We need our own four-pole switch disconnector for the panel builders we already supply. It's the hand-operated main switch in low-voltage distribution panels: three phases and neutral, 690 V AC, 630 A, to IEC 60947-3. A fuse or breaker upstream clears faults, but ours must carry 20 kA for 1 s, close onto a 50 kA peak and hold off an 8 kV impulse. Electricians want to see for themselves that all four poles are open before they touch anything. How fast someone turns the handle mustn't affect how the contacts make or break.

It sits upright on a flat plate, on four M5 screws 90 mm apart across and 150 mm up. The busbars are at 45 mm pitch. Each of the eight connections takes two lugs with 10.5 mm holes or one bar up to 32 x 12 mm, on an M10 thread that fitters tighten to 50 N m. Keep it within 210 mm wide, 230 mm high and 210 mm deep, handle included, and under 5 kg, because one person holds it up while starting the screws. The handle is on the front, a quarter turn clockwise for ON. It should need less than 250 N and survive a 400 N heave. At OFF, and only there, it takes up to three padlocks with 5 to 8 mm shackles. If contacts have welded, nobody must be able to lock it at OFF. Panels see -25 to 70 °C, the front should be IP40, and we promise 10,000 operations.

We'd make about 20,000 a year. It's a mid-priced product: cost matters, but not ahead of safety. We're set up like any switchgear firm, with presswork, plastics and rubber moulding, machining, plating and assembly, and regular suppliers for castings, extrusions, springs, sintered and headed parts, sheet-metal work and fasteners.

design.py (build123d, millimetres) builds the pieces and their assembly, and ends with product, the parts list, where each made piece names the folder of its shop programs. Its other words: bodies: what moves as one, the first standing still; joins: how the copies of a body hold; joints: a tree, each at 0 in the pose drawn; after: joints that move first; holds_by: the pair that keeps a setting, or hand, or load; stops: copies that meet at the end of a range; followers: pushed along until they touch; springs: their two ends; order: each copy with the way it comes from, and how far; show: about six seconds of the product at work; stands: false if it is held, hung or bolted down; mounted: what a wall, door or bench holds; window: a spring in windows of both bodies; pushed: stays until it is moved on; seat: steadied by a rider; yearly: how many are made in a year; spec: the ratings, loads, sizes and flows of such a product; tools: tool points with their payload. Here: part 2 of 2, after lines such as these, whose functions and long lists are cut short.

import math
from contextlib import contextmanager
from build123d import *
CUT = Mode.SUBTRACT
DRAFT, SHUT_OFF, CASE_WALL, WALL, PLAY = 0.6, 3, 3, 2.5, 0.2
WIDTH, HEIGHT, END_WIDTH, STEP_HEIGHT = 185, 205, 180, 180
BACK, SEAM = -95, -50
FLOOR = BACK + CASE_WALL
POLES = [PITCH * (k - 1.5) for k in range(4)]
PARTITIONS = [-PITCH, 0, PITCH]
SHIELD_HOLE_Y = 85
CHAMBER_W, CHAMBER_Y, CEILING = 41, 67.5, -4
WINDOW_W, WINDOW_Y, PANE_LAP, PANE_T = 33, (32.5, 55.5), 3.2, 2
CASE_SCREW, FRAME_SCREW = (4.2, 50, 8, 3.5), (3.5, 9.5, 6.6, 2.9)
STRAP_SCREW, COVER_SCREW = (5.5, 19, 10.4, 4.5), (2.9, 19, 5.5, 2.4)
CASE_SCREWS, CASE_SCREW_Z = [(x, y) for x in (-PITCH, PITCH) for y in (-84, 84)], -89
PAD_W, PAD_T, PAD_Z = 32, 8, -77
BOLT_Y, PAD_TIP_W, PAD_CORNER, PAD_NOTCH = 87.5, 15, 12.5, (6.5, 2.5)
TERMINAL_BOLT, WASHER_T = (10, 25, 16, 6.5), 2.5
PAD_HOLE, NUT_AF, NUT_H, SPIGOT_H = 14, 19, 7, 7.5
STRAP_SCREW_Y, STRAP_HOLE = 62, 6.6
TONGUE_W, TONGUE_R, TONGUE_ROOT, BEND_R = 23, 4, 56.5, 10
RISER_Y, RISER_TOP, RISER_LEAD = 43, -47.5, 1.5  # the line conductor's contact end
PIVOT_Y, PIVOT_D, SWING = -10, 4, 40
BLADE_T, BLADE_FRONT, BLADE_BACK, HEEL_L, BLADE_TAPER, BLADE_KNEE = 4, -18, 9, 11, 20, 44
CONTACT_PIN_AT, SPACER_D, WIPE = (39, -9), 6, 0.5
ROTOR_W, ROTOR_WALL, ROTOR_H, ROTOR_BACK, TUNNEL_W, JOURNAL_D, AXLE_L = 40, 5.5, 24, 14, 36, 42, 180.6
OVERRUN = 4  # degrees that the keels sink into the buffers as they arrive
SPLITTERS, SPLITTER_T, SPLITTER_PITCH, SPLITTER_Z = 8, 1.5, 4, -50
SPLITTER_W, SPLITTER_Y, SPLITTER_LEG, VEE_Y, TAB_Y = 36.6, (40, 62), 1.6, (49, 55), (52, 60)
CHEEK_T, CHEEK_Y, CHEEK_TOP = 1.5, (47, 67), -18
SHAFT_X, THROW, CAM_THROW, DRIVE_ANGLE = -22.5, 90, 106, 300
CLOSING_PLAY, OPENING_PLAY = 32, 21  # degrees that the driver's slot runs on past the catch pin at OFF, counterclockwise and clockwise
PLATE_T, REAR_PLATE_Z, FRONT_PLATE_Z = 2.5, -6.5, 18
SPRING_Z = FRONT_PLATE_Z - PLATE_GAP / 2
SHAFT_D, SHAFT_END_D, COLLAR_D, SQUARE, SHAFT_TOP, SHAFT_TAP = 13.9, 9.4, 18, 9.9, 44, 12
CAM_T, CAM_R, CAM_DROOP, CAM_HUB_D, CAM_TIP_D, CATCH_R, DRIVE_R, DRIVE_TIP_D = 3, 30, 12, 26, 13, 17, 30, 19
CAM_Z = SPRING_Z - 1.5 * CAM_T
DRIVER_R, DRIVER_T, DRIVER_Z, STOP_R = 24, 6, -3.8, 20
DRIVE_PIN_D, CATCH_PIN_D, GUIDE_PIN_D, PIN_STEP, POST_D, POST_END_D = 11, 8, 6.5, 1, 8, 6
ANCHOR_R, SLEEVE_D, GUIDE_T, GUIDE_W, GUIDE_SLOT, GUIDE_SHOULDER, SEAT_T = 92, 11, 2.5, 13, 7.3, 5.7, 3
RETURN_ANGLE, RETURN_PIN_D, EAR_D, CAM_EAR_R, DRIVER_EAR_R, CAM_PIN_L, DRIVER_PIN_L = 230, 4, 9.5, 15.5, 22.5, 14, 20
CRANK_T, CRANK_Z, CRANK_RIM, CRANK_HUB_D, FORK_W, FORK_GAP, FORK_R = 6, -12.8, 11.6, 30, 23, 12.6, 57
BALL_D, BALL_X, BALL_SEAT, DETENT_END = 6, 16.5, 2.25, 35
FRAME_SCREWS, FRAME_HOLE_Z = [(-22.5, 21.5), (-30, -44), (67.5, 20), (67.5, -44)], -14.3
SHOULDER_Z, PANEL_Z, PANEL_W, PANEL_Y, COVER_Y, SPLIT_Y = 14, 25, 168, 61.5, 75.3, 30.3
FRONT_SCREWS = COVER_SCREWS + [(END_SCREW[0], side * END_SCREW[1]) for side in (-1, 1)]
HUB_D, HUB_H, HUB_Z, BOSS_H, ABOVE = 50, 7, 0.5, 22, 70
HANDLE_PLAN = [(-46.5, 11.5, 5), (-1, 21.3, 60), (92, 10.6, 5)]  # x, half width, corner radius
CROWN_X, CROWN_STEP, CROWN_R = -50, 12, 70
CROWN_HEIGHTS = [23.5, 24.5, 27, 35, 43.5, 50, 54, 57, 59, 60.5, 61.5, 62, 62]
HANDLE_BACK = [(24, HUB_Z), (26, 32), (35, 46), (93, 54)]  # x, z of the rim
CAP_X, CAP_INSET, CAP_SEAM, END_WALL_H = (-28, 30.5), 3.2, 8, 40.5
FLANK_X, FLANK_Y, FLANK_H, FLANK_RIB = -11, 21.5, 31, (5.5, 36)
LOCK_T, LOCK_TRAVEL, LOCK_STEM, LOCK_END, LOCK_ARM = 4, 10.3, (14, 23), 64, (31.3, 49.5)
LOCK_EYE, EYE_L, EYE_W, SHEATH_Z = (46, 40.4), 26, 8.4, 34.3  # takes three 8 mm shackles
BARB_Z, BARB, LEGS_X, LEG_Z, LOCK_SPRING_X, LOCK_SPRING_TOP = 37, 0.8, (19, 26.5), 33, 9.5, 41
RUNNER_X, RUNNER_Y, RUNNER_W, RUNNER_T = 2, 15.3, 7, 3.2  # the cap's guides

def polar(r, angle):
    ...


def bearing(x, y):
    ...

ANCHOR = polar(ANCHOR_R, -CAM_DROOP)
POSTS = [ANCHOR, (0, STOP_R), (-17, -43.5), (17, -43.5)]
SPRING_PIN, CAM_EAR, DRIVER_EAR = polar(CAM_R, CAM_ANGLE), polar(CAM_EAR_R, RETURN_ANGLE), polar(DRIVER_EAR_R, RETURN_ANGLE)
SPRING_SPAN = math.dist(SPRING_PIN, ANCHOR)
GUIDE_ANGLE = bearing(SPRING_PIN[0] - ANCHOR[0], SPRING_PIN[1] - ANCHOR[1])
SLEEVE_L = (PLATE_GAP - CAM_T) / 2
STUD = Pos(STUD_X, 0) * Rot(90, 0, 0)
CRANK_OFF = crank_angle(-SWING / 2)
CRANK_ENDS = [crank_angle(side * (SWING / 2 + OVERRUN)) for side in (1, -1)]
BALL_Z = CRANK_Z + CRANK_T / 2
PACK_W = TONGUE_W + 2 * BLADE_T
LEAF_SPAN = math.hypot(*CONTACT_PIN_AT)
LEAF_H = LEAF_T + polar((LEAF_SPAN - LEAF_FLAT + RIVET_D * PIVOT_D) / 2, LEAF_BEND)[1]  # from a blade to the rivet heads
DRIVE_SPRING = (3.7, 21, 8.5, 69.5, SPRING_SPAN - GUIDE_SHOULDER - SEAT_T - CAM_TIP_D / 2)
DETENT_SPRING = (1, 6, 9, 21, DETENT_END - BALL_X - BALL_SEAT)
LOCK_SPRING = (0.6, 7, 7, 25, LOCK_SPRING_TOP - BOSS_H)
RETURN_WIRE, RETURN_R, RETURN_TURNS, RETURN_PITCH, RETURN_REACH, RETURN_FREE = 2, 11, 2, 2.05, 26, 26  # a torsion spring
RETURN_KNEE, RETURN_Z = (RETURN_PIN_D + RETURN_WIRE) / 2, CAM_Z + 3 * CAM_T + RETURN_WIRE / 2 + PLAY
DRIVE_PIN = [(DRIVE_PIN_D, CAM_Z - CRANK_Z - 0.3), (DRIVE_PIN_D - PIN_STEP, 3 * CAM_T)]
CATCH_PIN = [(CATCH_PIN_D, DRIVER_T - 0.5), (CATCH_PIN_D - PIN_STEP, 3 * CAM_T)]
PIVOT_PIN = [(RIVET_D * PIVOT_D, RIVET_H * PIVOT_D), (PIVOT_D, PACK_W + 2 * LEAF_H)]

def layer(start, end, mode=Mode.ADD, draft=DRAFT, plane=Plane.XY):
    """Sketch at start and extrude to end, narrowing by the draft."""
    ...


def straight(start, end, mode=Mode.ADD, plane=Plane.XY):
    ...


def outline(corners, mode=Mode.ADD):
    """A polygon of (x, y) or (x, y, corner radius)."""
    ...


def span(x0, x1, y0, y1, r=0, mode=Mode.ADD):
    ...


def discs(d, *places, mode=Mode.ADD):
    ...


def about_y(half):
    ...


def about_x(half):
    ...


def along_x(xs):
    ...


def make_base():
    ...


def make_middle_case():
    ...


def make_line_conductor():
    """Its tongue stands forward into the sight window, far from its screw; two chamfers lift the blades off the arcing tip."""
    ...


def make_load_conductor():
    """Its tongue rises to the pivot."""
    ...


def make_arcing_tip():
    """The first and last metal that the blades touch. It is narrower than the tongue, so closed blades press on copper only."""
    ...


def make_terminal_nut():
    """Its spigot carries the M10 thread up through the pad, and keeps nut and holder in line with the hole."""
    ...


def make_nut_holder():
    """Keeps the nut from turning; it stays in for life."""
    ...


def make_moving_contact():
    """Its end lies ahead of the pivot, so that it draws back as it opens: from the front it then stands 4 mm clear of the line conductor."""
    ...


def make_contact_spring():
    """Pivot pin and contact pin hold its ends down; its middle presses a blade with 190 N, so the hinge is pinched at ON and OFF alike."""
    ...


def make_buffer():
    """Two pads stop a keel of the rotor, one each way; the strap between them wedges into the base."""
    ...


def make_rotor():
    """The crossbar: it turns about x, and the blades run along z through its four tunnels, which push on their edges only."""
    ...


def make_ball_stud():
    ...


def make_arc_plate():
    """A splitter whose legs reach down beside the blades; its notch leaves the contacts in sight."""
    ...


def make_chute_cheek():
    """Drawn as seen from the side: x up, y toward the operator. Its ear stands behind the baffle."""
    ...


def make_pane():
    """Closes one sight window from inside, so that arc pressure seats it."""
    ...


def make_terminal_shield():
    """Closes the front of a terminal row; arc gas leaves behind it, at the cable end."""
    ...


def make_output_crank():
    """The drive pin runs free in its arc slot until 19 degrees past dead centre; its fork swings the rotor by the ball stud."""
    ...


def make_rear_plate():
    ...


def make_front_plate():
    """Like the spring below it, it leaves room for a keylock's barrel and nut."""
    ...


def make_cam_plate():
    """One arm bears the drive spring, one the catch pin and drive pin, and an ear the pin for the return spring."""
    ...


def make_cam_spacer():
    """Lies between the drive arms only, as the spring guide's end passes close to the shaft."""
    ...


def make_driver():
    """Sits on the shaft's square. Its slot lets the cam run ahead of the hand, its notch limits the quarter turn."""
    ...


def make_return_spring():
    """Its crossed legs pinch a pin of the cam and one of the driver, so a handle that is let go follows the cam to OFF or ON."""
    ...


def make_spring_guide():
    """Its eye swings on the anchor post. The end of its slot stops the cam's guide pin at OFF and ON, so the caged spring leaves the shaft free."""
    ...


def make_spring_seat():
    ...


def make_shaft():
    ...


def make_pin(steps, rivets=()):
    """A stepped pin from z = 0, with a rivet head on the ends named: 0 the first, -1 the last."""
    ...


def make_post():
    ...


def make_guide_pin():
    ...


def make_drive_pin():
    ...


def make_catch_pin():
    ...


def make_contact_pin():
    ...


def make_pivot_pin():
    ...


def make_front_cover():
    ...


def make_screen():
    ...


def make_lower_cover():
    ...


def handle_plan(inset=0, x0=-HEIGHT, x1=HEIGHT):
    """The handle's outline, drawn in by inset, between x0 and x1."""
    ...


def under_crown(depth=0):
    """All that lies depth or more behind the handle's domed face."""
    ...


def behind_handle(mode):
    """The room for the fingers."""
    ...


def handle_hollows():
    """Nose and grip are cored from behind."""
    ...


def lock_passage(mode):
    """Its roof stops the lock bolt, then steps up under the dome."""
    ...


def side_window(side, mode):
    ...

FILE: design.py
def make_handle():
    guide_top = LEG_Z - LOCK_TRAVEL
    with BuildPart() as sheath:  # hides the eye of the lock bolt until it is pressed
        with layer(ABOVE, SHEATH_Z):
            span(CAP_X[1] - 1, LOCK_END + 3.5, -5.3, 5.3, 1)
        add(under_crown(2), mode=Mode.INTERSECT)
    with BuildPart() as well:  # the cap sinks into it
        with layer(ABOVE, HUB_Z + WALL, draft=0.5):
            handle_plan(CAP_INSET - 0.3, *CAP_X)
        with straight(-HUB_D, HUB_D, CUT, Plane.XZ):  # end wall under the grip
            outline([*[(x - CASE_WALL, z) for x, z in HANDLE_BACK[:2]], (CAP_X[1] - WALL, END_WALL_H), (HUB_D, END_WALL_H), (HUB_D, HUB_Z)])
        with layer(ABOVE, guide_top):  # way for the cap's legs
            span(LOCK_STEM[0], LEGS_X[1] + 0.8, -5.7, 5.7)
    with BuildPart() as ribs:  # they brace the hub boss and guide the cap's runners
        with layer(HUB_Z + 1, ABOVE), along_x([RUNNER_X]):
            Rectangle(RUNNER_W + 4.4, 2 * FLANK_Y - 5.5)
            Rectangle(HUB_D, 18, mode=CUT)
        with layer(ABOVE, HUB_Z, CUT, 0.5), along_x([RUNNER_X]):
            Rectangle(RUNNER_W + 2 * PLAY, HUB_D)
        add(under_crown(WALL + LOCK_TRAVEL + 0.3), mode=Mode.INTERSECT)
    with BuildPart() as skin:
        with layer(HUB_Z, ABOVE, draft=1):
            handle_plan(0.4)
        add(under_crown(1), mode=Mode.INTERSECT)
    with BuildPart() as seams:  # the cap's two seams run on over the rim and down the flanks
        with layer(HUB_H, ABOVE, draft=-0.5), along_x((CAP_X[0] + 0.3, CAP_X[1] - 0.3)):
            Rectangle(0.3, HUB_D)
        add([under_crown(CAP_SEAM), skin.part], mode=CUT)
    with BuildPart() as handle:
        with layer(HUB_Z, ABOVE, draft=1):
            handle_plan()
        add(under_crown(), mode=Mode.INTERSECT)
        fillet(handle.faces().filter_by(GeomType.BSPLINE).sort_by(SortBy.AREA)[-1].edges(), 1.8)
        with BuildPart() as hub:
            with layer(HUB_Z, HUB_H, draft=1):
                discs(HUB_D)
            fillet(hub.edges().sort_by(Axis.Z)[-1], 4)
        with layer(HUB_Z, FLANK_H):
            outline(about_x([(FLANK_X, FLANK_Y), (4, FLANK_Y, 20), (CAP_X[1], FLANK_Y - 3)]))
        with layer(HUB_Z, FLANK_RIB[1]):
            span(FLANK_X, FLANK_X + FLANK_RIB[0], -FLANK_Y, FLANK_Y)
        behind_handle(CUT)
        add(handle_hollows(), mode=CUT)
        add(sheath.part)
        add(well.part, mode=CUT)
        add(seams.part, mode=CUT)
        add(ribs.part)
        with layer(HUB_Z + 1, BOSS_H):  # hub boss
            RectangleRounded(20, 20, 4.5)
            span(0, LOCK_STEM[0] + 1, -4, 4)
        with layer(HUB_Z + 1, LEG_Z - 1):  # guide of the lock bolt
            span(LOCK_STEM[0], HANDLE_BACK[0][0], -7.5, 7.5)
        with layer(LEG_Z - 1, guide_top, CUT):  # it hugs the legs of the pressed cap, so that a padlocked cap can't be prised off
            span(LOCK_STEM[0] - 1, LEGS_X[1], -4.65, 4.65)
        with layer(ABOVE, HUB_Z, CUT, 0.5), Locations(*about_x([(RUNNER_X, RUNNER_Y)])):
            Rectangle(RUNNER_W + 2 * PLAY, RUNNER_T + 2 * PLAY)
        with layer(BOSS_H, BOSS_H + 4, draft=3):
            discs(5.2, (LOCK_SPRING_X, 0))
        with layer(HUB_Z, BOSS_H - 4, CUT):  # cores in the thick places
            discs(3.4, (LOCK_SPRING_X + 1, 0))
        with layer(HUB_Z, HUB_H - WALL, CUT), GridLocations(0, 2 * FLANK_Y - 2, 1, 2):
            SlotOverall(16, 2)
        lock_passage(CUT)
        with layer(HUB_Z, SHAFT_TOP - PANEL_Z, CUT, draft=0.5):
            Rectangle(SQUARE + 0.4, SQUARE + 0.4)
        with layer(BOSS_H, SHAFT_TOP - PANEL_Z, CUT):
            discs(5.5)
        for side in (-1, 1):
            side_window(side, CUT)
        with layer(30, CROWN_HEIGHTS[0] - 0.8, CUT):  # pointer line, and the notch for prising off the cap
            span(CROWN_X, -35.5, -0.7, 0.7)
            span(CAP_X[0] - 2.5, CAP_X[0] + 1, -3, 3)
        with layer(HUB_Z, 30, CUT, draft=-1):
            span(CROWN_X, HANDLE_PLAN[0][0] + 0.6, -0.5, 0.5)
    return handle.part


def cap_slit(mode):
    """The gap between the cap's two snap legs; their barbs let go over 45 degree ramps when the cap is prised."""
    half = LOCK_T / 2 + 0.12
    with layer(LEGS_X[1] + 0.5, LEGS_X[0] - 1, mode, 0.5, Plane.YZ):
        outline(about_y([(half, LEG_Z - 1), (half, LEG_Z + 1), (half - BARB, BARB_Z - 1), (half - BARB, BARB_Z + PLAY - BARB),
                         (half, BARB_Z + PLAY), (half, LOCK_ARM[1] + 0.1)]))


def make_lock_cap():
    """Hides the handle screw; pressed in anywhere, it slides on its two runners and drives the lock bolt."""
    with BuildPart() as cap:
        with layer(ABOVE, 0, draft=0.5):
            handle_plan(CAP_INSET + 0.05, CAP_X[0] + 0.4, CAP_X[1] - 0.4)
        add(under_crown(WALL), mode=CUT)
        with layer(ABOVE, LEG_Z):
            span(*LEGS_X, -4.7, 4.7)
        with layer(ABOVE, HUB_Z + LOCK_TRAVEL + PLAY, draft=0.5), Locations(*about_x([(RUNNER_X, RUNNER_Y)])):
            Rectangle(RUNNER_W, RUNNER_T)
        for across, foot in ((9.2, LOCK_SPRING_TOP), (5.6, LOCK_SPRING_TOP - 2.5)):  # seat and peg of the spring; the seat keeps the bolt square
            with layer(ABOVE, foot), along_x([LOCK_SPRING_X]):
                Rectangle(across, 2.4)
                Rectangle(2.4, across)
        add(under_crown(), mode=Mode.INTERSECT)
        cap_slit(CUT)
    return cap.part


def make_lock_bolt():
    """Drawn as seen from below: x along the grip, y toward the operator. Its nose enters the front plate only at OFF."""
    (left, right), (low, high) = LOCK_STEM, LOCK_ARM
    with BuildPart() as bolt:
        with straight(-LOCK_T / 2, LOCK_T / 2):
            outline([(left, HUB_Z, 2), (right, HUB_Z, 2), (right, low - 8, 2), (CAP_X[1] + 3, low, 2), (LOCK_END, low, 6), (LOCK_END, high, 1.5), (left, high, 1.5)])
            span(*LEGS_X, BARB_Z - 4.8, BARB_Z + 0.1, 0.3, CUT)
            with Locations(LOCK_EYE):
                SlotOverall(EYE_L, EYE_W, mode=CUT)
    return bolt.part


def make_ring(bore, outside, height):
    with BuildPart() as ring:
        with straight(0, height):
            discs(outside)
            discs(bore, mode=CUT)
    return ring.part


def coil(wire, outside, coils, free, fitted):
    return make_ring(outside - 2 * wire, outside, fitted)


def make_drive_spring():
    return coil(*DRIVE_SPRING)


def make_detent_spring():
    return coil(*DETENT_SPRING)


def make_lock_spring():
    return coil(*LOCK_SPRING)


def make_screw(d, length, head_d, head_h, key=0):
    """With a hexagon socket for that key, or else a pan head with a cross recess."""
    with BuildPart() as screw:
        with straight(0, head_h):
            discs(head_d)
        fillet(screw.edges().sort_by(Axis.Z)[-1], 0.1 * d if key else head_h / 2)
        with straight(0, -length):
            discs(d)
        with straight(head_h, 0.45 * head_h, CUT):
            if key:
                RegularPolygon(key / 2, 6, major_radius=False)
            else:
                Rectangle(d, d / 4, rotation=45)
                Rectangle(d / 4, d, rotation=45)
    return screw.part


# Frames in the product
FRONT = Pos(0, 0, HEIGHT / 2) * Rot(90, 0, 0)
ENDS = [FRONT * Pos(x, 0) * Rot(0, 0, turn) for turn in (0, 180) for x in POLES]
ROWS = [FRONT * Rot(0, 0, turn) for turn in (0, 180)]
ROTOR = FRONT * Pos(0, PIVOT_Y, SEAM) * Rot(SWING / 2 - 90, 0, 0)
LEAF = ROTOR * Rot(-bearing(*CONTACT_PIN_AT), 0, 0) * Pos(0, 0, LEAF_SPAN / 2)
SHAFT = FRONT * Pos(SHAFT_X, 0)
CAM = SHAFT * Pos(0, 0, CAM_Z)
RETURN = SHAFT * Pos(0, 0, RETURN_Z) * Rot(0, 0, RETURN_ANGLE)
GUIDE = SHAFT * Pos(*ANCHOR, SPRING_Z) * Rot(0, 0, GUIDE_ANGLE)
HANDLE = SHAFT * Pos(0, 0, PANEL_Z)
ACROSS = Rot(0, 90, 0)
LEFT, RIGHT, AHEAD, BEHIND = (-1, 0, 0), (1, 0, 0), (0, -1, 0), (0, 1, 0)

if __name__ == "__main__":
    holder, nut, line, load, tip = make_nut_holder(), make_terminal_nut(), make_line_conductor(), make_load_conductor(), make_arcing_tip()
    blade, spacer, leaf, splitter, cheek = make_moving_contact(), make_contact_pin(), make_contact_spring(), make_arc_plate(), make_chute_cheek()
    post, cam_plate, pivot, buffer = make_post(), make_cam_plate(), make_pivot_pin(), make_buffer()
    bolt, washer, sleeve = make_screw(*TERMINAL_BOLT, key=8), make_ring(10.5, 24, WASHER_T), make_ring(POST_D + PLAY, SLEEVE_D, SLEEVE_L)
    strap_screw, case_screw, frame_screw, cover_screw = (make_screw(*s) for s in (STRAP_SCREW, CASE_SCREW, FRAME_SCREW, COVER_SCREW))
    assembly = Compound(children=[
        FRONT * make_base(),  # Base-1
        FRONT * make_middle_case(),  # Middle case-1
        *[FRONT * Pos(*at, CASE_SCREW_Z) * Rot(180, 0, 0) * case_screw for at in CASE_SCREWS],  # Case screw
        *[end * Pos(0, 0, FLOOR) * holder for end in ENDS],  # Nut holder
        *[end * Pos(0, BOLT_Y, PAD_Z - NUT_H) * Rot(0, 0, 30) * nut for end in ENDS],  # Terminal nut
        *[end * Pos(0, 0, PAD_Z) * line for end in ENDS[:4]],  # Line conductor
        *[end * Pos(0, 0, PAD_Z) * load for end in ENDS[4:]],  # Load conductor
        *[end * Pos(0, RISER_Y, RISER_TOP) * tip for end in ENDS[:4]],  # Arcing tip
        *[end * Pos(0, STRAP_SCREW_Y, PAD_Z + PAD_T) * strap_screw for end in ENDS],  # Conductor screw
        *[end * Pos(0, BOLT_Y, PAD_Z + PAD_T) * washer for end in ENDS],  # Terminal washer
        *[end * Pos(0, BOLT_Y, PAD_Z + PAD_T + WASHER_T) * bolt for end in ENDS],  # Terminal bolt
        *[row * make_terminal_shield() for row in ROWS],  # Terminal shield
        *[row * Pos(x, SHIELD_HOLE_Y, PANE_T) * frame_screw for row in ROWS for x in PARTITIONS],  # Shield screw
        *[FRONT * Pos(x, PIVOT_Y, FLOOR) * buffer for x in POLES],  # Buffer
        ROTOR * make_rotor(),  # Rotor-1
        ROTOR * STUD * make_ball_stud(),  # Ball stud-1
        *[ROTOR * Pos(x - PACK_W / 2 - LEAF_H - PIVOT_PIN[0][1], 0) * ACROSS * pivot for x in POLES],  # Pivot pin
        *[ROTOR * Pos(x + dx, 0) * Rot(0, -90, 0) * blade for x in POLES for dx in (-TONGUE_W / 2, PACK_W / 2)],  # Moving contact
        *[LEAF * Pos(x - PACK_W / 2 - LEAF_H, 0, LEAF_SPAN / 2) * ACROSS * spacer for x in POLES],  # Contact pin
        *[LEAF * Pos(x + side * PACK_W / 2, 0) * Rot(0, side * 90, 0) * leaf for x in POLES for side in (-1, 1)],  # Contact spring
        *[FRONT * Pos(x, 0, SPLITTER_Z + k * SPLITTER_PITCH) * splitter for x in POLES for k in range(SPLITTERS)],  # Arc plate
        *[FRONT * Plane.YZ.offset(x + dx).location * cheek for x in POLES for dx in (-SPLITTER_W / 2 - CHEEK_T, SPLITTER_W / 2)],  # Chute cheek
        *[FRONT * Pos(x, 0, CEILING - PANE_T) * make_pane() for x in POLES],  # Pane
        SHAFT * Pos(0, 0, CRANK_Z) * Rot(0, 0, CRANK_OFF) * make_output_crank(),  # Output crank-1
        SHAFT * Pos(BALL_X + BALL_SEAT, 0, BALL_Z) * ACROSS * make_detent_spring(),  # Detent spring-1
        SHAFT * Pos(BALL_X, 0, BALL_Z) * Sphere(BALL_D / 2),  # Detent ball-1
        SHAFT * Pos(0, 0, REAR_PLATE_Z) * make_rear_plate(),  # Rear plate-1
        SHAFT * Pos(0, 0, FRONT_PLATE_Z) * make_front_plate(),  # Front plate-1
        *[SHAFT * Pos(*at, REAR_PLATE_Z) * post for at in POSTS],  # Post
        *[SHAFT * Pos(*ANCHOR, z) * sleeve for z in (REAR_PLATE_Z + PLATE_T, FRONT_PLATE_Z - SLEEVE_L)],  # Anchor sleeve
        *[SHAFT * Pos(*at, REAR_PLATE_Z + PLATE_T) * frame_screw for at in FRAME_SCREWS],  # Frame screw
        SHAFT * make_shaft(),  # Shaft-1
        SHAFT * Pos(0, 0, DRIVER_Z) * make_driver(),  # Driver-1
        *[CAM * Pos(0, 0, z) * cam_plate for z in (0, 2 * CAM_T)],  # Cam plate
        CAM * Pos(0, 0, CAM_T) * make_cam_spacer(),  # Cam spacer-1
        SHAFT * Pos(*polar(DRIVE_R, DRIVE_ANGLE), CAM_Z - DRIVE_PIN[0][1]) * make_drive_pin(),  # Drive pin-1
        SHAFT * Pos(*polar(CATCH_R, DRIVE_ANGLE), CAM_Z - CATCH_PIN[0][1]) * make_catch_pin(),  # Catch pin-1
        SHAFT * Pos(*SPRING_PIN, CAM_Z) * make_guide_pin(),  # Guide pin-1
        SHAFT * Pos(*CAM_EAR, FRONT_PLATE_Z - PLAY - CAM_PIN_L) * make_pin([(RETURN_PIN_D, CAM_PIN_L)]),  # Cam pin-1
        SHAFT * Pos(*DRIVER_EAR, FRONT_PLATE_Z - PLAY - DRIVER_PIN_L) * make_pin([(RETURN_PIN_D, DRIVER_PIN_L)]),  # Driver pin-1
        RETURN * make_return_spring(),  # Return spring-1
        GUIDE * make_spring_guide(),  # Spring guide-1
        GUIDE * Pos(GUIDE_SHOULDER, 0) * ACROSS * make_drive_spring(),  # Drive spring-1
        GUIDE * Pos(GUIDE_SHOULDER + DRIVE_SPRING[4], 0) * ACROSS * make_spring_seat(),  # Spring seat-1
        FRONT * make_screen(),  # Screen-1
        FRONT * make_lower_cover(),  # Lower cover-1
        FRONT * make_front_cover(),  # Front cover-1
        *[FRONT * Pos(*at, SHOULDER_Z - WALL) * cover_screw for at in FRONT_SCREWS],  # Cover screw
        HANDLE * make_handle(),  # Handle-1
        HANDLE * Pos(0, 0, BOSS_H) * make_screw(5, 12, 9.5, 3.7),  # Handle screw-1
        HANDLE * Plane.XZ.location * make_lock_bolt(),  # Lock bolt-1
        HANDLE * Pos(LOCK_SPRING_X, 0, BOSS_H) * make_lock_spring(),  # Lock spring-1
        HANDLE * make_lock_cap(),  # Lock cap-1
    ])


def at(frame, *place):
    return list((frame * Pos(*place)).position)


def way(frame, *direction):
    return list((frame * Pos(*direction)).position - frame.position)


def copies(name, count, first=1):
    return [f"{name}-{k}" for k in range(first, first + count)]


def made(material, finish, *names, **words):
    return {name: {"folder": name.lower().replace(" ", "_"), "material": material, "finish": finish, **words} for name in names}


def put(*names, side=AHEAD, travel=100):
    return {"put": list(names), "from": list(side), "travel": travel}


def group(name, *steps):
    return {"group": name, "steps": list(steps)}


GREY, DARK = "#5b5b68 plastic", "#4a4a4a plastic"
NUMBERS = range(1, len(POLES) + 1)
CHUTES = {k: copies("Arc plate", SPLITTERS, SPLITTERS * (k - 1) + 1) for k in NUMBERS}
SPRING_STROKE = SPRING_SPAN - ANCHOR_R + CAM_R
BALL_LIFT = (CRANK_HUB_D + BALL_D) / 2 - BALL_X

product = {
    "name": "Four-pole 630 A switch disconnector",
    "yearly": 20000,
    "pieces": {
        **made("BMC", GREY, "Base", "Middle case", "Rotor"),
        **made("PC-ABS V0", GREY, "Front cover", "Lower cover"),
        **made("PC V0", "#767673 smoked clear", "Screen", "Pane", "Terminal shield"),
        **made("PA6-GF30 V0", DARK, "Handle", "Lock cap"),
        **made("PA6-GF30 V0", GREY, "Nut holder", "Chute cheek"),
        **made("rubber HNBR", "black rubber", "Buffer"),
        # Off the line conductor, the springs close each pair of blades onto the shoulders of its contact pin; they are drawn parallel
        **made("copper ETP", "silver", "Line conductor", "Load conductor", "Moving contact"),
        **made("tungsten-copper contact", "silver", "Arcing tip"),
        **made("stainless spring steel 301", "stainless steel", "Contact spring", flexible=True),
        **made("steel DC01", "nickel", "Arc plate"),
        **made("structural steel S355", "zinc steel", "Rear plate", "Front plate"),
        **made("mild steel S235", "zinc steel", "Cam spacer"),
        **made("steel C45", "zinc steel", "Lock bolt", "Spring guide"),
        **made("alloy steel 42CrMo4", "zinc steel", "Shaft"),
        **made("case-hardening steel 16MnCr5", "blackened steel", "Cam plate", "Output crank", "Ball stud"),
        **made("sintered steel", "blackened steel", "Driver", "Spring seat"),
        **made("bolt steel 23MnB4", "zinc steel", "Post", "Guide pin", "Drive pin", "Catch pin", set=True),
        **made("bolt steel 23MnB4", "zinc steel", "Terminal nut"),
        **made("stainless steel 304", "stainless steel", "Contact pin", "Pivot pin", set=True),
        **made("spring steel", "blackened steel", "Drive spring", "Detent spring", "Lock spring", "Return spring"),
        "Terminal bolt": {"bought": "low-head socket screw DIN 6912 M10 x 25", "material": "steel", "finish": "zinc steel", "grams": 21,
                          "threads": [{"male": True, "d": 10, "pitch": 1.5, "from": [0, 0, 0], "to": [0, 0, -TERMINAL_BOLT[1]]}]},
        "Terminal washer": {"bought": "conical spring washer M10, 10.5 x 24 x 2.5", "material": "spring steel", "finish": "zinc steel", "grams": 7},  # drawn pressed flat
        "Conductor screw": {"bought": "TAPPING 5.5x19"},
        "Case screw": {"bought": "TAPPING 4.2x50"},
        "Frame screw": {"bought": "TAPPING 3.5x9.5"},
        "Shield screw": {"bought": "TAPPING 3.5x9.5", "finish": "blackened steel"},
        "Cover screw": {"bought": "TAPPING 2.9x19", "finish": "blackened steel"},
        "Handle screw": {"bought": "pan-head screw ISO 7045 M5 x 12 with a thread lock patch", "material": "steel", "finish": "zinc steel", "grams": 3,
                         "threads": [{"male": True, "d": 5, "pitch": 0.8, "from": [0, 0, 0], "to": [0, 0, -12]}]},
        "Cam pin": {"bought": "spring pin ISO 8752 4 x 14", "material": "spring steel", "finish": "blackened steel", "grams": 1},
        "Driver pin": {"bought": "spring pin ISO 8752 4 x 20", "material": "spring steel", "finish": "blackened steel", "grams": 1.5},
        "Anchor sleeve": {"bought": "spacer sleeve 8.2 x 11 x 9.5", "material": "PA6", "finish": "white plastic", "grams": 0.5},
        "Detent ball": {"bought": "BALL 6"},
    },
    "bodies": {
        "frame": ["Base-1"],
        "handle": ["Handle-1", "Handle screw-1", "Shaft-1", "Driver-1", "Driver pin-1"],
        "lock": ["Lock bolt-1", "Lock cap-1"],
        "cam": ["Cam plate-1", "Cam plate-2", "Cam spacer-1", "Drive pin-1", "Catch pin-1", "Guide pin-1", "Cam pin-1"],
        "guide": ["Spring guide-1"],
        "seat": ["Spring seat-1"],
        "crank": ["Output crank-1"],
        "rotor": ["Rotor-1", "Ball stud-1", *copies("Moving contact", 8), *copies("Contact spring", 8), *copies("Contact pin", 4), *copies("Pivot pin", 4)],
        "ball": ["Detent ball-1"],
    },
    "joins": [
        *[[f"Arcing tip-{k}", f"Line conductor-{k}", "solder"] for k in NUMBERS],  # hard soldered by induction, so that the pad keeps its temper
        # Both pins are riveted through blades and springs to a set length
        *[[f"{pin}-{k}", name, "stake"] for k in NUMBERS for pin in ("Pivot pin", "Contact pin")
          for piece in ("Contact spring", "Moving contact") for name in copies(piece, 2, 2 * k - 1)],
        *[[pane, "Middle case-1", "glue"] for pane in copies("Pane", 4)],  # a bead of silicone all round
        ["Cam pin-1", "Cam plate-2", "press"],  # spring pins are drawn plain, as fitted
        ["Driver pin-1", "Driver-1", "press"],
        # This light fit holds a chute only until the chamber walls shut it in
        *[[plate, cheek, "press"] for k in NUMBERS for plate in CHUTES[k] for cheek in copies("Chute cheek", 2, 2 * k - 1)],
        *[[post, plate, "stake"] for post in copies("Post", len(POSTS)) for plate in ("Rear plate-1", "Front plate-1")],
        *[[pin, "Cam plate-2", "stake"] for pin in ("Drive pin-1", "Catch pin-1", "Guide pin-1")],
        ["Guide pin-1", "Cam plate-1", "stake"],
        *[[name, "Base-1", "press"] for name in copies("Buffer", 4)],
        ["Rotor-1", "Ball stud-1", "overmould"],
        ["Lock cap-1", "Lock bolt-1", "snap"],
    ],
    "joints": [
        {"name": "handle", "type": "hinge", "on": "frame", "moves": "handle", "at": at(SHAFT, 0, 0, FRONT_PLATE_Z), "axis": BEHIND, "range": [0, THROW]},
        # The lock has this range only at OFF; elsewhere the cover stops its bolt
        {"name": "lock", "type": "slide", "on": "handle", "moves": "lock", "at": at(HANDLE, sum(LOCK_STEM) / 2, 0, BOSS_H), "axis": BEHIND, "range": [0, LOCK_TRAVEL]},
        # The cam turns on the shaft: it lags while the hand loads the drive spring, and past dead centre the spring throws it ahead
        {"name": "cam", "type": "hinge", "on": "handle", "moves": "cam", "at": at(SHAFT, 0, 0, SPRING_Z), "axis": BEHIND, "range": [-CLOSING_PLAY, OPENING_PLAY],
         "after": {"handle": THROW / 2}},
        {"name": "guide", "type": "hinge", "on": "frame", "moves": "guide", "at": at(GUIDE, 0, 0, 0), "axis": AHEAD, "range": [0, 2 * (180 - CAM_DROOP - GUIDE_ANGLE)]},
        {"name": "seat", "type": "slide", "on": "guide", "moves": "seat", "at": at(GUIDE, GUIDE_SHOULDER + DRIVE_SPRING[4], 0, 0), "axis": way(GUIDE, -1, 0, 0),
         "range": [0, SPRING_STROKE]},
        {"name": "crank", "type": "hinge", "on": "frame", "moves": "crank", "at": at(SHAFT, 0, 0, BALL_Z), "axis": BEHIND, "range": [CRANK_OFF - end for end in reversed(CRANK_ENDS)],
         "holds_by": ["Detent ball-1", "Output crank-1"]},
        {"name": "contacts", "type": "hinge", "on": "frame", "moves": "rotor", "at": at(ROTOR, 0, 0, 0), "axis": LEFT, "range": [-OVERRUN, SWING + OVERRUN]},
        {"name": "detent", "type": "slide", "on": "frame", "moves": "ball", "at": at(SHAFT, BALL_X, 0, BALL_Z), "axis": RIGHT, "range": [0, BALL_LIFT]},
    ],
    "stops": [
        *[{"joint": "handle", "at": end, "between": ["Driver-1", "Post-2"]} for end in (0, THROW)],
        *[{"joint": "cam", "at": end, "between": ["Catch pin-1", "Driver-1"]} for end in (-CLOSING_PLAY, OPENING_PLAY)],
        {"joint": "handle", "at": 0, "between": ["Guide pin-1", "Spring guide-1"]},
        # The keels rest against the buffers, which stop the crank as well
        *[{"joint": "contacts", "at": end, "between": ["Rotor-1", "Buffer-1"]} for end in (0, SWING)],
        {"joint": "lock", "at": 0, "between": ["Lock bolt-1", "Handle-1"]},
        {"joint": "lock", "at": LOCK_TRAVEL, "between": ["Lock cap-1", "Handle-1"]},
    ],
    "followers": [
        {"joint": "guide", "between": ["Spring guide-1", "Guide pin-1"], "pushed": True},
        {"joint": "seat", "between": ["Spring seat-1", "Cam plate-1"], "toward": -1},
        {"joint": "crank", "between": ["Output crank-1", "Drive pin-1"], "pushed": True},
        {"joint": "contacts", "between": ["Ball stud-1", "Output crank-1"], "pushed": True},
        {"joint": "detent", "between": ["Detent ball-1", "Output crank-1"], "toward": -1},
    ],
    "springs": [
        {"copy": "Drive spring-1", "from": ["guide", at(GUIDE, GUIDE_SHOULDER, 0, 0)], "to": ["seat", at(GUIDE, GUIDE_SHOULDER + DRIVE_SPRING[4], 0, 0)]},
        {"copy": "Return spring-1", "from": ["cam", at(RETURN, RETURN_REACH, -RETURN_KNEE, 0)], "to": ["handle", at(RETURN, RETURN_REACH, RETURN_KNEE, RETURN_TURNS * RETURN_PITCH)],
         "window": True},
        {"copy": "Detent spring-1", "from": ["frame", at(SHAFT, DETENT_END, 0, BALL_Z)], "to": ["ball", at(SHAFT, BALL_X + BALL_SEAT, 0, BALL_Z)]},
        {"copy": "Lock spring-1", "from": ["handle", at(HANDLE, LOCK_SPRING_X, 0, BOSS_H)], "to": ["lock", at(HANDLE, LOCK_SPRING_X, 0, LOCK_SPRING_TOP)]},
    ],
    "order": [
        {"put": ["Base-1"]},
        put(*copies("Nut holder", 8), *copies("Buffer", 4)),
        put(*copies("Terminal nut", 8)),
        *[step for k in NUMBERS for step in (group(f"line {k}", put(f"Line conductor-{k}"), put(f"Arcing tip-{k}")), put(f"@line {k}"))],
        group("crossbar", put("Ball stud-1"), put("Rotor-1", side=way(ROTOR, 0, 1, 0)), *[step for k in NUMBERS for step in (
            group(f"pole {k}", put(f"Load conductor-{k}"), put(f"Moving contact-{2 * k - 1}", side=LEFT), put(f"Contact spring-{2 * k - 1}", side=LEFT),
                  put(f"Pivot pin-{k}", side=LEFT), put(f"Contact pin-{k}", side=RIGHT), put(f"Moving contact-{2 * k}", side=RIGHT), put(f"Contact spring-{2 * k}", side=RIGHT)),
            {"put": [f"@pole {k}"], "path": [way(ROTOR, 0, 0, ROTOR_H - BLADE_KNEE), way(ROTOR, 0, 3.3, -11), way(ROTOR, 0, 0, -70)]})]),
        put("@crossbar"),
        put(*copies("Conductor screw", 8)),
        *[step for k in NUMBERS for step in (
            group(f"chute {k}", put(f"Chute cheek-{2 * k - 1}"), put(*CHUTES[k], side=RIGHT), put(f"Chute cheek-{2 * k}", side=RIGHT)), put(f"@chute {k}"))],
        group("upper half", put("Middle case-1"), put(*copies("Pane", 4), side=BEHIND)),
        put("@upper half"),
        put(*copies("Case screw", 4), side=BEHIND),
        put("Output crank-1", "Detent spring-1"),
        put("Detent ball-1"),
        group("mechanism", put("Rear plate-1"), put(*copies("Post", len(POSTS))), put("Driver-1", "Anchor sleeve-1"), put("Driver pin-1"),
              group("toggle", put("Cam plate-1"), put("Drive pin-1", "Catch pin-1", side=BEHIND), put("Guide pin-1"), put("Cam spacer-1"),
                    group("strut", put("Spring guide-1"), put("Drive spring-1", side=way(GUIDE, 1, 0, 0)), put("Spring seat-1", side=way(GUIDE, 1, 0, 0))),
                    put("@strut"), put("Cam plate-2"), put("Cam pin-1")),  # a fixture squeezes the spring until the guide pin cages it
              put("@toggle"), put("Shaft-1", "Anchor sleeve-2"), put("Return spring-1"), put("Front plate-1")),
        put("@mechanism"),
        put(*copies("Frame screw", 4)),
        put("Screen-1", "Lower cover-1"),
        put("Front cover-1"),
        put(*copies("Cover screw", 6)),
        group("grip", put("Handle-1"), put("Lock bolt-1", side=BEHIND)),
        put("@grip"),
        put("Handle screw-1"),
        put("Lock spring-1"),
        put("Lock cap-1"),  # snapped on with the handle a little away from OFF, so that the cover backs the bolt
        put(*copies("Terminal washer", 8)),
        put(*copies("Terminal bolt", 8), travel=120),
        put(*copies("Terminal shield", 2)),
        put(*copies("Shield screw", 6)),
    ],
    "show": [
        {"move": {"handle": CLOSING_PLAY, "cam": -CLOSING_PLAY}, "seconds": 0.5},
        {"move": {"handle": CAM_THROW / 2 + CLOSING_PLAY}, "seconds": 1.2},
        {"move": {"handle": THROW, "cam": CAM_THROW - THROW}, "seconds": 0.3},
        {"move": {"handle": CAM_THROW - OPENING_PLAY, "cam": OPENING_PLAY}, "seconds": 0.7},
        {"move": {"handle": CAM_THROW / 2 - OPENING_PLAY}, "seconds": 1.2},
        {"move": {"cam": -CLOSING_PLAY}, "seconds": 0.3},
        {"move": {"handle": 0, "cam": 0}, "seconds": 0.5},
        {"move": {"lock": LOCK_TRAVEL}, "seconds": 1},
        {"move": {"lock": 0}, "seconds": 1},
    ],
    "stands": False,
    "mounted": ["Base-1"],
    "spec": {
        "size": [WIDTH, None, HEIGHT], "grams": 4900,
        "volts": 690, "amps": 630, "hz": 50, "ka": 20, "bil_kv": 8, "watts_lost": 100, "cooling": "AN", "ip": 40, "celsius": [-25, 70],
        # Each stud is a bolt in a trapped nut, and the lug goes between its washer and the pad
        "mates": [[name, "stud M10", at(end, 0, BOLT_Y, PAD_Z + PAD_T), [0, -1, 0]] for name, end in zip(copies("Terminal bolt", 8), ENDS)],
        "swap": {"pull": [0, -1, 0], "grip": "Middle case-1", "release": "two terminal shields, eight terminal bolts and four fixing screws", "live": False, "tools": True},
        # The hand only loads the drive spring; the spring throws the contacts against their friction, which acts over the 19 degrees next to ON
        "work": [{"drive": "handle", "by": "arm", "out": "seat", "travel": SPRING_STROKE},
                 {"drive": "cam", "by": "spring", "out": "contacts", "travel": SWING, "newtons": 6000}],
        "loads": [{"joint": "handle", "newton_metres": 32}],  # a hand's full 400 N on the grip; switching takes about 16 N m
    },
}
